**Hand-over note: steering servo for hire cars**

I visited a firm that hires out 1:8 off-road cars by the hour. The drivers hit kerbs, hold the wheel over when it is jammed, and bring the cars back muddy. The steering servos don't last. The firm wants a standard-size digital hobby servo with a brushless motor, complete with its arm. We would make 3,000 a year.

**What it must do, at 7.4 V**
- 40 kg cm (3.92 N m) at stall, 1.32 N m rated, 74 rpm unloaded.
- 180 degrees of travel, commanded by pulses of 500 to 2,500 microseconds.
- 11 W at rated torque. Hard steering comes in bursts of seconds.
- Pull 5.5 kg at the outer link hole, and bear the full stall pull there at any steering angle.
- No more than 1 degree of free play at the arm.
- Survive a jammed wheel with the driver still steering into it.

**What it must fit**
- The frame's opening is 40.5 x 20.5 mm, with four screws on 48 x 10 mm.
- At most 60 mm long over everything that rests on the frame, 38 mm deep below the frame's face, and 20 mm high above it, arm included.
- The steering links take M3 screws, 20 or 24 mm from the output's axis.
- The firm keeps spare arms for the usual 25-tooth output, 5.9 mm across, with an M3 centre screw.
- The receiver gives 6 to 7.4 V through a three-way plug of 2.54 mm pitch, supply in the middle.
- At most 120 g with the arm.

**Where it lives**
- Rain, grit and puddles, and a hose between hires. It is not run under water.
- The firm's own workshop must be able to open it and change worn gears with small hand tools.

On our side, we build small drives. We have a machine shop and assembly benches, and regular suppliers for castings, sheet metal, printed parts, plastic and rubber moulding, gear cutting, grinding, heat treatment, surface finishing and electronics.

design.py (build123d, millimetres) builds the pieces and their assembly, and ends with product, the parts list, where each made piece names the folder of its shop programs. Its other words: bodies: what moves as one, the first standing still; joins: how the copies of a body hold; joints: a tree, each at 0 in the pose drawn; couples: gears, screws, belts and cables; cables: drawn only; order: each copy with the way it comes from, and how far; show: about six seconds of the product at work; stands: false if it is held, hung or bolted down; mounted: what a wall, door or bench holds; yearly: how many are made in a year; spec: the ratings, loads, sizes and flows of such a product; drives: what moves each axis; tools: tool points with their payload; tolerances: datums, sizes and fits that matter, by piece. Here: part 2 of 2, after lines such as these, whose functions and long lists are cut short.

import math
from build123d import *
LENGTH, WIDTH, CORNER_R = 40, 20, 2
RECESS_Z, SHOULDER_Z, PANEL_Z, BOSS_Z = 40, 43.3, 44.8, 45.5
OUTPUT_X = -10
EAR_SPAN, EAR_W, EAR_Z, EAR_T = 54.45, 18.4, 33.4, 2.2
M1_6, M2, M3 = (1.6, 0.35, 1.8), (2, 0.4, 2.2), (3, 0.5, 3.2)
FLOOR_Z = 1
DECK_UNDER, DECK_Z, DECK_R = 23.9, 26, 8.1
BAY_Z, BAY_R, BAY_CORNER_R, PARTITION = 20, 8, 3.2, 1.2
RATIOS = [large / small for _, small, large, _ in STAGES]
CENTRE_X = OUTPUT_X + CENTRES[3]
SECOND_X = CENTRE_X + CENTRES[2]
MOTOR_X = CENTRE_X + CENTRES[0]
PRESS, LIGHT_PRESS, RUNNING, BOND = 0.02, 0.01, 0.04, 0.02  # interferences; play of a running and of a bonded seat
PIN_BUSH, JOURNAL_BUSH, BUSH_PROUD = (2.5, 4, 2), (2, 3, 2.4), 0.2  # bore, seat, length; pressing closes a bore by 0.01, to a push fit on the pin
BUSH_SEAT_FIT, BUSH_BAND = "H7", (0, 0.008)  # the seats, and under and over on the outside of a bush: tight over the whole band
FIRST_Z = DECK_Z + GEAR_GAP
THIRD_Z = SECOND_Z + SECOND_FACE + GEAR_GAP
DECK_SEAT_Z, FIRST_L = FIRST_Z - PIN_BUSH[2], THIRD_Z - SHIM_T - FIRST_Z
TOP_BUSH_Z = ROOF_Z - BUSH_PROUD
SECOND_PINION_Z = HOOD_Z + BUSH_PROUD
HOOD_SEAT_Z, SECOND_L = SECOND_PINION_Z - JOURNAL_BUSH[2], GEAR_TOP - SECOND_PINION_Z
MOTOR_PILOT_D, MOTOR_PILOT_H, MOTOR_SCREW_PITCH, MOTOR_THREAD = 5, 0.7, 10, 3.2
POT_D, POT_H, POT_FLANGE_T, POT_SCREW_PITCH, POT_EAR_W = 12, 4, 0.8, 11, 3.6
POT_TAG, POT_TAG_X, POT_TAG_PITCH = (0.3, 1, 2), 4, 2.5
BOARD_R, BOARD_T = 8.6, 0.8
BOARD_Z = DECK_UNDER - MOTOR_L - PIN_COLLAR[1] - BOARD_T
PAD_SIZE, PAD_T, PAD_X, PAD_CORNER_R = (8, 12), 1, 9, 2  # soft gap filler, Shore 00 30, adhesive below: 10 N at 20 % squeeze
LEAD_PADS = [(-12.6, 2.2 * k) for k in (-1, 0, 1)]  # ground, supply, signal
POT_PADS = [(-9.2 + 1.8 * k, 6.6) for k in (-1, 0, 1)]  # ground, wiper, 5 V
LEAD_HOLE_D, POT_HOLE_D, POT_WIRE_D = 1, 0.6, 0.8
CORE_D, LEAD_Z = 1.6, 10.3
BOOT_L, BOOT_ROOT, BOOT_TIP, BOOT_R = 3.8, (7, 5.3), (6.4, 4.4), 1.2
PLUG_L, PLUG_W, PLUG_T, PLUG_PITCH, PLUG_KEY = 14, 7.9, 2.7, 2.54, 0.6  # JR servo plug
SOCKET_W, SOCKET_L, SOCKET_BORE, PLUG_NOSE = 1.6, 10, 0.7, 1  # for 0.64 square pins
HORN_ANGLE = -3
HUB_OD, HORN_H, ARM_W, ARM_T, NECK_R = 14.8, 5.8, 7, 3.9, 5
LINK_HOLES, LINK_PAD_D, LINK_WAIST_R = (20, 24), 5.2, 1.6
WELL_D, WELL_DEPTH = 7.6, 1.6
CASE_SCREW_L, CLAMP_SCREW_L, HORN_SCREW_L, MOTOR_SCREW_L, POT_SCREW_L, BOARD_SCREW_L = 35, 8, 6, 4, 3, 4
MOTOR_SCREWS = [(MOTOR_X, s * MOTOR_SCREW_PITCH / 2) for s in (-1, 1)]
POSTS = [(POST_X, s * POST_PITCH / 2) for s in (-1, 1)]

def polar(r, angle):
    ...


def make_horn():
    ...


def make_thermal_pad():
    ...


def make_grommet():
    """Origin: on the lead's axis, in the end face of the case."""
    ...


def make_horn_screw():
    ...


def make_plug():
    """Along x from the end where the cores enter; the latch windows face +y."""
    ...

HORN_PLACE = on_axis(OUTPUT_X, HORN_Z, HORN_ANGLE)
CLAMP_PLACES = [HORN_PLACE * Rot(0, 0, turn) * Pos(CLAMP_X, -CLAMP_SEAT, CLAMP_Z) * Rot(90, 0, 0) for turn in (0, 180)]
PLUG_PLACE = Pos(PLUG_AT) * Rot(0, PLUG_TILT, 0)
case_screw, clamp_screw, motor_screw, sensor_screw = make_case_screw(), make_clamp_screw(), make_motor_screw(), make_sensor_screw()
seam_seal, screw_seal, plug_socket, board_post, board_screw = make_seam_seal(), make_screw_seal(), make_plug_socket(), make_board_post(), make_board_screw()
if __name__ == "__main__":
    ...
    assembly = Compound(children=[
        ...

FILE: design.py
        *[Pos(x, y, BOARD_Z) * Rot(180, 0, 0) * board_screw for x, y in POSTS],  # Board screw
        Pos(PAD_X, 0, (FLOOR_Z + BOARD_Z - PAD_T) / 2) * make_thermal_pad(),  # Thermal pad-1
        Pos(-LENGTH / 2, 0, LEAD_Z) * make_grommet(),  # Grommet-1
        PLUG_PLACE * make_plug(),  # Plug-1
        *[PLUG_PLACE * Pos(PLUG_L - PLUG_NOSE - SOCKET_L, 0, k * PLUG_PITCH) * plug_socket for k in (-1, 0, 1)],  # Plug socket
        HORN_PLACE * make_horn(),  # Horn-1
        HORN_PLACE * Pos(0, 0, HORN_H - WELL_DEPTH) * make_horn_screw(),  # Horn screw-1
        *[place * clamp_screw for place in CLAMP_PLACES],  # Clamp screw
    ])


# ---- Wiring ----
def wire(points, d, finish):
    """A core through points, each with the direction that its neighbours give."""
    ways = [(points[min(k + 1, len(points) - 1)] - points[max(k - 1, 0)]).normalized() for k in range(len(points))]
    return {"d": d, "finish": finish, "through": [["case", [round(v, 2) for v in p], [round(v, 3) for v in w]] for p, w in zip(points, ways)]}


def lead_core(k):
    """Core k (-1 brown, 0 red, 1 orange): from the board, out through the grommet, twice round the case, to the plug."""
    x, y = LEAD_PADS[k + 1]
    bend = LEAD_Z - BOARD_Z - BOARD_T - 2
    points = [Vector(x, y, BOARD_Z), Vector(x, y, BOARD_Z + BOARD_T)]
    points += [Vector(x - bend + u, y + (k * CORE_D - y) * a / 90, LEAD_Z - bend + v) for a in (0, 22.5, 45, 67.5, 90) for u, v in [polar(bend, math.radians(a))]]
    points += [Vector(x, k * CORE_D, LEAD_Z) for x in (-LENGTH / 2, -LENGTH / 2 - BOOT_L / 2, -LENGTH / 2 - BOOT_L)]
    points += [Vector(p) + Vector(across).normalized() * k * CORE_D for p, across in LEAD_TWIST]
    points += [Vector(x, y, z - k * CORE_D) for x, y, z in LEAD_TURNS]
    return points + [(PLUG_PLACE * Pos(x, 0, -k * pitch)).position for x, pitch in ((-8, CORE_D), (-5, 1.8), (-2, 2.4), (0, PLUG_PITCH), (PLUG_L - PLUG_NOSE - SOCKET_L, PLUG_PITCH))]


def sensor_wire(k):
    """From its tag to the board in an S, which leaves slack for soldering before the board is screwed on."""
    tag, (x, y), r = Vector(OUTPUT_X + POT_TAG_X, k * POT_TAG_PITCH, BAY_Z - POT_H - POT_TAG[2]), POT_PADS[k + 1], 3 * POT_WIRE_D
    arcs = [(tag.Y - r, tag.Z, (0, -30, -60)), (tag.Y - r, tag.Z - 2 * r, range(90, 271, 30)), (y - r, tag.Z - 4 * r, (90, 60, 30, 0))]
    loop = [(centre_y + u, centre_z + v) for centre_y, centre_z, angles in arcs for a in angles for u, v in [polar(r, math.radians(a))]]
    points = [Vector(tag.X + (x - tag.X) * (1 - math.cos(math.pi * min(n / 10, 1))) / 2, u, v) for n, (u, v) in enumerate(loop)]
    return [*points, Vector(x, y, BOARD_Z + BOARD_T), Vector(x, y, BOARD_Z)]


def turn_round(front, end, back, bulge=0.0):
    """One turn of the lead: the heights of its middle core along the front, the output end and the back."""
    x, y = LENGTH / 2 + CORE_D / 2, WIDTH / 2 + CORE_D / 2
    corner = [(LENGTH / 2 - CORNER_R + u, WIDTH / 2 - CORNER_R + v) for a in (15, 45, 75) for u, v in [polar(CORNER_R + CORE_D / 2 + 0.1, math.radians(a))]]
    return [*[(u, v, front[0]) for u, v in corner[::-1]], (x + 0.6, 4, front[0]), (x + 0.6, -4, front[1]), *[(u, -v, front[1]) for u, v in corner],
            *[(u, -y - 0.4, z) for u, z in zip((14, 7, 0, -8, -14), front[2:])], *[(-u, -v, end[0]) for u, v in corner[::-1]],
            (-x - 0.6, -4, end[1]), (-x - 0.6, 4, end[2]), *[(-u, v, end[3]) for u, v in corner], *[(u, y + 0.3 + bulge * f, z) for u, f, z in back]]


LEAD_TWIST = [((-25.8, 0.5, 10.6), (0.3, 1, -0.3)), ((-27.4, 2.8, 11.2), (0.6, 0.4, -0.7)), ((-27.4, 6, 11.8), (0.4, -0.1, -1)), ((-25.6, 9, 12.2), (0.1, -0.1, -1))]
LEAD_TURNS = [(-22.4, 10.7, 12.5), (-17, 11, 12.9), (-8, 11, 13.8), (4, 11, 15.2), (14, 11, 16.3),
              *turn_round((16.6, 16.8, 16.8, 17, 17.1, 17.1, 17.4), (18, 18.3, 18.5, 18.6), [(-12, 0.2, 18.8), (-4, 0.7, 19.4), (4, 1, 20.2), (12.5, 0.9, 21.1)], PLUG_T),
              *turn_round((21.4, 21.8, 21.9, 21.8, 21.9, 22.1, 22.6), (23.3, 24, 25.2, 26.4), [(-13.5, 0, 27.4)])]

# Supply: one rail, 6 to 7.4 V and 4.4 A at stall, from the receiver through the plug and the red and brown cores to the board.
# 5 V, 30 mA: from the board's regulator, for the controller, the shunt's amplifier, the Hall sensors and the potentiometer.
# Motor: the board's three-phase bridge, through its three phase pins. Hall sensors: five pins, to three inputs of the controller.
# Overload: the controller works the winding's heat out from the shunt, amplified to 0.4 V an ampere, and a thermistor behind the motor. It holds the winding under 130 C,
# cuts a stall back to rated current after 10 s at the latest, and lets go while the thermistor reads over 80 C.
# Power: from 1.5 A in the winding upward, the controller holds the bridge under 74 %, which keeps rated torque to 11 W.
# Potentiometer: three wires, the wiper to an analogue input. Command: the orange core, to a comparator input that takes 3.3 V pulses. No brake; cutting the supply stops it.
CABLES = [*[wire(lead_core(k), CORE_D, finish) for k, finish in ((-1, "#7a4038 plastic"), (0, "#e8282e plastic"), (1, "#ffa226 plastic"))],
          *[wire(sensor_wire(k), POT_WIRE_D, finish) for k, finish in ((-1, "black plastic"), (0, "white plastic"), (1, "red plastic"))]]

RATED_NM, STALL_NM, SPEED_RPM, TRAVEL, VOLTS = 1.32, 3.92, 74, 180, 7.4
# At stall the bridge is on for 73 % of the time: 4.4 A from the supply is 6 A in the winding and 14.6 mN m.
# Four meshes at 96 % and three plain bearings at 94 to 95 % leave 3.95 N m. Teeth and fits give the horn 0.8 degrees of play.
WINDING_OHMS, STALL_DUTY = 0.85, 0.73
ANODISED, GEAR_STEEL, ALLOY = "#2b2c33 anodised aluminium", "stainless steel 420", "aluminium 6061-T6"
MOTOR = "brushless motor 16 x 20, 7.4 V, 6.5 A peak, 3950 rpm/V, 0.85 ohm, Hall sensors, solder pins, flatted shaft 1"
POTENTIOMETER = "servo potentiometer 5k, 360 degrees, conductive plastic, flatted shaft 2"
BEARING_BELOW = "ball bearing 618/7, open, 7 x 14 x 3.5, static rating 510 N"
BEARING_ABOVE = "ball bearing 619/6, open, 6 x 15 x 5, static rating 670 N"
PLUG = "servo plug, JR type, three crimp sockets at 2.54, 5 A"
TOOL_POINT = list((HORN_PLACE * Pos(LINK_HOLES[1], 0, HORN_H)).position)


def made(folder, material, finish):
    return {"folder": folder, "material": material, "finish": finish}


def screw(name, thread, length, finish, grams):
    return {"bought": name, "material": "steel", "finish": finish, "grams": grams,
            "threads": [{"male": True, "d": thread[0], "pitch": thread[1], "from": [0, 0, 0], "to": [0, 0, -length]}]}


def seal(name, grams):
    return {"bought": name, "material": "rubber NBR", "finish": "black rubber", "grams": grams}


def fits(size, *places):
    return {"features": [{"at": list(place), "size": size} for place in places]}


def copies(name, count):
    return [f"{name}-{k + 1}" for k in range(count)]


def put(names, way, travel):
    return {"put": [names] if isinstance(names, str) else names, "from": list(way), "travel": travel}


def pair(name, first, second, way):
    return {"group": name, "steps": [{"put": [first]}, put(second, way, 10)]}


def hinge(name, x, z):
    return {"name": name, "type": "hinge", "on": "case", "moves": name, "at": [x, 0, z], "axis": [0, 0, 1]}


ABOVE, BELOW = (0, 0, 1), (0, 0, -1)

product = {
    "name": "Brushless digital servo, standard size, 40 kg cm",
    "yearly": 3000,
    "pieces": {
        "Bottom case": made("bottom_case", ALLOY, ANODISED),
        "Middle case": made("middle_case", ALLOY, ANODISED),
        "Top case": made("top_case", ALLOY, ANODISED),
        "Horn": made("horn", ALLOY, ANODISED),
        "Output gear": made("output_gear", GEAR_STEEL, "stainless steel"),
        "Third wheel": made("third_wheel", GEAR_STEEL, "stainless steel"),
        "Third pinion": made("third_pinion", GEAR_STEEL, "stainless steel"),
        "Second wheel": made("second_wheel", GEAR_STEEL, "stainless steel"),
        "Second pinion": made("second_pinion", GEAR_STEEL, "stainless steel"),
        "First wheel": made("first_wheel", GEAR_STEEL, "stainless steel"),
        "First pinion": made("first_pinion", GEAR_STEEL, "stainless steel"),
        "Motor pinion": made("motor_pinion", GEAR_STEEL, "stainless steel"),
        "Pin bush": made("pin_bush", "brass C360", "brass"),
        "Journal bush": made("journal_bush", "phosphor bronze", "bronze"),
        "Board post": made("board_post", ALLOY, "aluminium"),
        "Sensor coupling": made("sensor_coupling", "acetal (POM)", "white plastic"),
        "Grommet": made("grommet", "rubber NBR", "black rubber"),
        "Thermal pad": made("thermal_pad", "silicone", "grey rubber"),
        "Board": made("board", "FR4", "green plastic"),
        "Motor": {"bought": MOTOR, "material": "steel", "finish": "nickel", "grams": 18,
                  "threads": [{"male": False, "d": M1_6[0], "pitch": M1_6[1], "from": [0, y, 0], "to": [0, y, -MOTOR_THREAD]} for _, y in MOTOR_SCREWS]},
        "Rotor": {"bought": MOTOR, "material": "steel", "finish": "steel", "grams": 4},
        "Potentiometer": {"bought": POTENTIOMETER, "material": "PBT-GF30", "finish": "black plastic", "grams": 1},
        "Potentiometer shaft": {"bought": POTENTIOMETER, "material": "stainless steel 303", "finish": "stainless steel", "grams": 0.17},
        "Lower inner ring": {"bought": BEARING_BELOW, "material": "bearing steel 100Cr6", "finish": "ground steel", "grams": 0.5},
        "Lower outer ring": {"bought": BEARING_BELOW, "material": "bearing steel 100Cr6", "finish": "ground steel", "grams": 1.7},
        "Upper inner ring": {"bought": BEARING_ABOVE, "material": "bearing steel 100Cr6", "finish": "ground steel", "grams": 0.6},
        "Upper outer ring": {"bought": BEARING_ABOVE, "material": "bearing steel 100Cr6", "finish": "ground steel", "grams": 3.3},
        "Centre pin": {"bought": "needle roller 2.5 x 17.8, gauge -8/-10, DIN 5402", "material": "hardened steel, 60 HRC", "finish": "ground steel", "grams": 0.68},
        "Shim": {"bought": "shim washer 2.6 x 4 x 0.2, hardened steel", "material": "spring steel", "finish": "steel", "grams": 0.01},
        "Seal washer": {"bought": "shim washer 6.1 x 7.5 x 0.2, stainless steel", "material": "stainless steel 304", "finish": "stainless steel", "grams": 0.02},
        "Case screw": screw("hexagon socket cap screw M2 x 35, low knurled head with collar, locking patch", M2, CASE_SCREW_L, "blackened steel", 0.8),
        "Clamp screw": screw("hexagon socket cap screw M2 x 8, small knurled head, locking patch", M2, CLAMP_SCREW_L, "blackened steel", 0.28),
        "Horn screw": screw("pan head screw M3 x 6, cross recess, low head, locking patch", M3, HORN_SCREW_L, "nickel", 0.5),
        "Motor screw": screw("pan head screw M1.6 x 4, cross recess, locking patch", M1_6, MOTOR_SCREW_L, "zinc steel", 0.12),
        "Sensor screw": screw("pan head screw M1.6 x 3, cross recess, locking patch", M1_6, POT_SCREW_L, "zinc steel", 0.1),
        "Board screw": screw("thin head screw M1.6 x 4, cross recess, locking patch", M1_6, BOARD_SCREW_L, "zinc steel", 0.08),
        "Seam seal": seal("O-ring 30 x 0.5, NBR", 0.02),
        "Shaft seal": seal("O-ring 5.8 x 1, NBR", 0.01),
        "Screw seal": seal("O-ring 1.9 x 0.4, NBR", 0.002),
        "Plug": {"bought": PLUG, "material": "PA6", "finish": "black plastic", "grams": 0.25},
        "Plug socket": {"bought": PLUG, "material": "phosphor bronze", "finish": "gold", "grams": 0.08},
    },
    "bodies": {
        "case": ["Bottom case-1"],
        "output": ["Output gear-1", "Lower inner ring-1", "Upper inner ring-1", "Seal washer-1", "Sensor coupling-1", "Potentiometer shaft-1", "Horn-1", "Horn screw-1", *copies("Clamp screw", 2)],
        "third gear": ["Third wheel-1", "Third pinion-1", "Shim-1"],
        "second gear": ["Second wheel-1", "Second pinion-1"],
        "first gear": ["First wheel-1", "First pinion-1"],
        "rotor": ["Rotor-1", "Motor pinion-1"],
    },
    "joins": [
        *[[f"{name} bush-{k}", f"{case} case-1", "press"] for name in ("Pin", "Journal") for k, case in ((1, "Middle"), (2, "Top"))],
        *[[post, "Middle case-1", "press"] for post in copies("Board post", 2)],
        ["Motor pinion-1", "Rotor-1", "glue"],  # retaining compound; the flat carries the torque
        *[[f"{name} pinion-1", f"{name} wheel-1", "press"] for name in ("First", "Second", "Third")],
        ["Lower outer ring-1", "Middle case-1", "press"],
        ["Thermal pad-1", "Bottom case-1", "glue"],  # by its own adhesive
        ["Horn-1", "Output gear-1", "clamp"], ["Board-1", "Motor-1", "solder"],
    ],
    "joints": [
        {**hinge("output", OUTPUT_X, BOSS_Z), "range": [-TRAVEL / 2 - HORN_ANGLE, TRAVEL / 2 - HORN_ANGLE]},  # the controller's range; there is no end stop
        hinge("third gear", CENTRE_X, THIRD_Z), hinge("second gear", SECOND_X, SECOND_PINION_Z), hinge("first gear", CENTRE_X, FIRST_Z), hinge("rotor", MOTOR_X, DECK_UNDER),
    ],
    "couples": [
        {"follows": "third gear", "drive": "output", "ratio": -RATIOS[3], "between": ["Third pinion-1", "Output gear-1"]},
        {"follows": "second gear", "drive": "third gear", "ratio": -RATIOS[2], "between": ["Second pinion-1", "Third wheel-1"]},
        {"follows": "first gear", "drive": "second gear", "ratio": -RATIOS[1], "between": ["First pinion-1", "Second wheel-1"]},
        {"follows": "rotor", "drive": "first gear", "ratio": -RATIOS[0], "between": ["Motor pinion-1", "First wheel-1"]},
    ],
    "tolerances": {
        "Top case": fits(BUSH_SEAT_FIT, *[(x + d / 2, 0, TOP_BUSH_Z + length / 2) for x, (_, d, length) in ((CENTRE_X, PIN_BUSH), (SECOND_X, JOURNAL_BUSH))]),
        "Middle case": fits(BUSH_SEAT_FIT, *[(x + d / 2, 0, z + length / 2) for x, z, (_, d, length) in ((CENTRE_X, DECK_SEAT_Z, PIN_BUSH), (SECOND_X, HOOD_SEAT_Z, JOURNAL_BUSH))]),
        **{name: fits(list(BUSH_BAND), ((d + PRESS) / 2, 0, length / 2)) for name, (_, d, length) in (("Pin bush", PIN_BUSH), ("Journal bush", JOURNAL_BUSH))},
    },
    "drives": [{"joint": "output", "by": ["Motor-1", "Rotor-1"], "rated": RATED_NM, "peak": STALL_NM, "speed": SPEED_RPM * 6, "brake": False}],
    "tools": [{"on": "Horn-1", "at": TOOL_POINT, "payload_kg": 5.5}],  # the rated torque, at the outer hole
    "cables": CABLES,
    "order": [
        {"put": ["Bottom case-1"]},
        put("Thermal pad-1", ABOVE, 15),
        {"group": "motor", "steps": [{"put": ["Motor-1", "Rotor-1"]}, put("Motor pinion-1", ABOVE, 5)]},
        {"group": "core", "steps": [
            {"put": ["Middle case-1"]}, put("Pin bush-1", ABOVE, 12), put("Journal bush-1", ABOVE, 8),
            put(["Lower outer ring-1", "Lower inner ring-1"], ABOVE, 14), put(copies("Board post", 2), BELOW, 14),
            put("@motor", BELOW, 24), put(copies("Motor screw", 2), ABOVE, 12),
            put(["Potentiometer-1", "Potentiometer shaft-1"], BELOW, 28), put(copies("Sensor screw", 2), BELOW, 22),
            put("Seam seal-1", BELOW, 14),
            put("Grommet-1", BELOW, 12),  # it comes threaded on the lead
            put("Board-1", BELOW, 6), put(copies("Board screw", 2), BELOW, 8)]},  # the motor's pins are soldered once the screws are tight
        put("@core", ABOVE, 15),
        put("Centre pin-1", ABOVE, 12),
        pair("first", "First wheel-1", "First pinion-1", ABOVE),
        put("@first", ABOVE, 18),
        pair("second", "Second wheel-1", "Second pinion-1", ABOVE),
        put("@second", ABOVE, 16),
        put("Shim-1", ABOVE, 14),
        pair("shaft", "Output gear-1", "Sensor coupling-1", BELOW),  # tight on its ribs alone
        put("@shaft", ABOVE, 22),  # timing hole and sensor's flat toward the motor; a finger's push seats it
        pair("third", "Third wheel-1", "Third pinion-1", BELOW),
        put("@third", ABOVE, 20),
        put(["Upper outer ring-1", "Upper inner ring-1"], ABOVE, 12),
        put("Seal washer-1", ABOVE, 8),
        put("Shaft seal-1", ABOVE, 8),  # greased; over the spline on a sleeve, then up the journal's lead-in
        put("Seam seal-2", ABOVE, 22),
        {"group": "lid", "steps": [{"put": ["Top case-1"]}, put(["Pin bush-2", "Journal bush-2"], BELOW, 16)]},
        put("@lid", ABOVE, 24),
        put(copies("Screw seal", 4), ABOVE, 6),
        put(copies("Case screw", 4), ABOVE, 40),
        put("Horn-1", ABOVE, 6),
        put("Horn screw-1", ABOVE, 10),
        *[put(f"Clamp screw-{k + 1}", Plane(place).z_dir, 14) for k, place in enumerate(CLAMP_PLACES)],
        put(["Plug-1", *copies("Plug socket", 3)], (0, 1, 0), 10),
    ],
    "show": [{"move": {"output": angle - HORN_ANGLE}, "seconds": seconds} for angle, seconds in ((-90, 1.2), (90, 2), (-45, 1.4), (45, 0.8), (HORN_ANGLE, 0.6))],
    "stands": False,
    "mounted": ["Top case-1"],
    "spec": {"size": [EAR_SPAN, None, None], "grams": 96.5, "volts": VOLTS, "watts": 11,  # taken at rated torque, which the sealed case bears for short spells only
             "loads": [{"joint": "output", "newton_metres": STALL_NM}, {"on": "Horn-1", "newtons": round(1000 * STALL_NM / LINK_HOLES[1]), "way": [0, 1, 0], "at": TOOL_POINT}]},
}
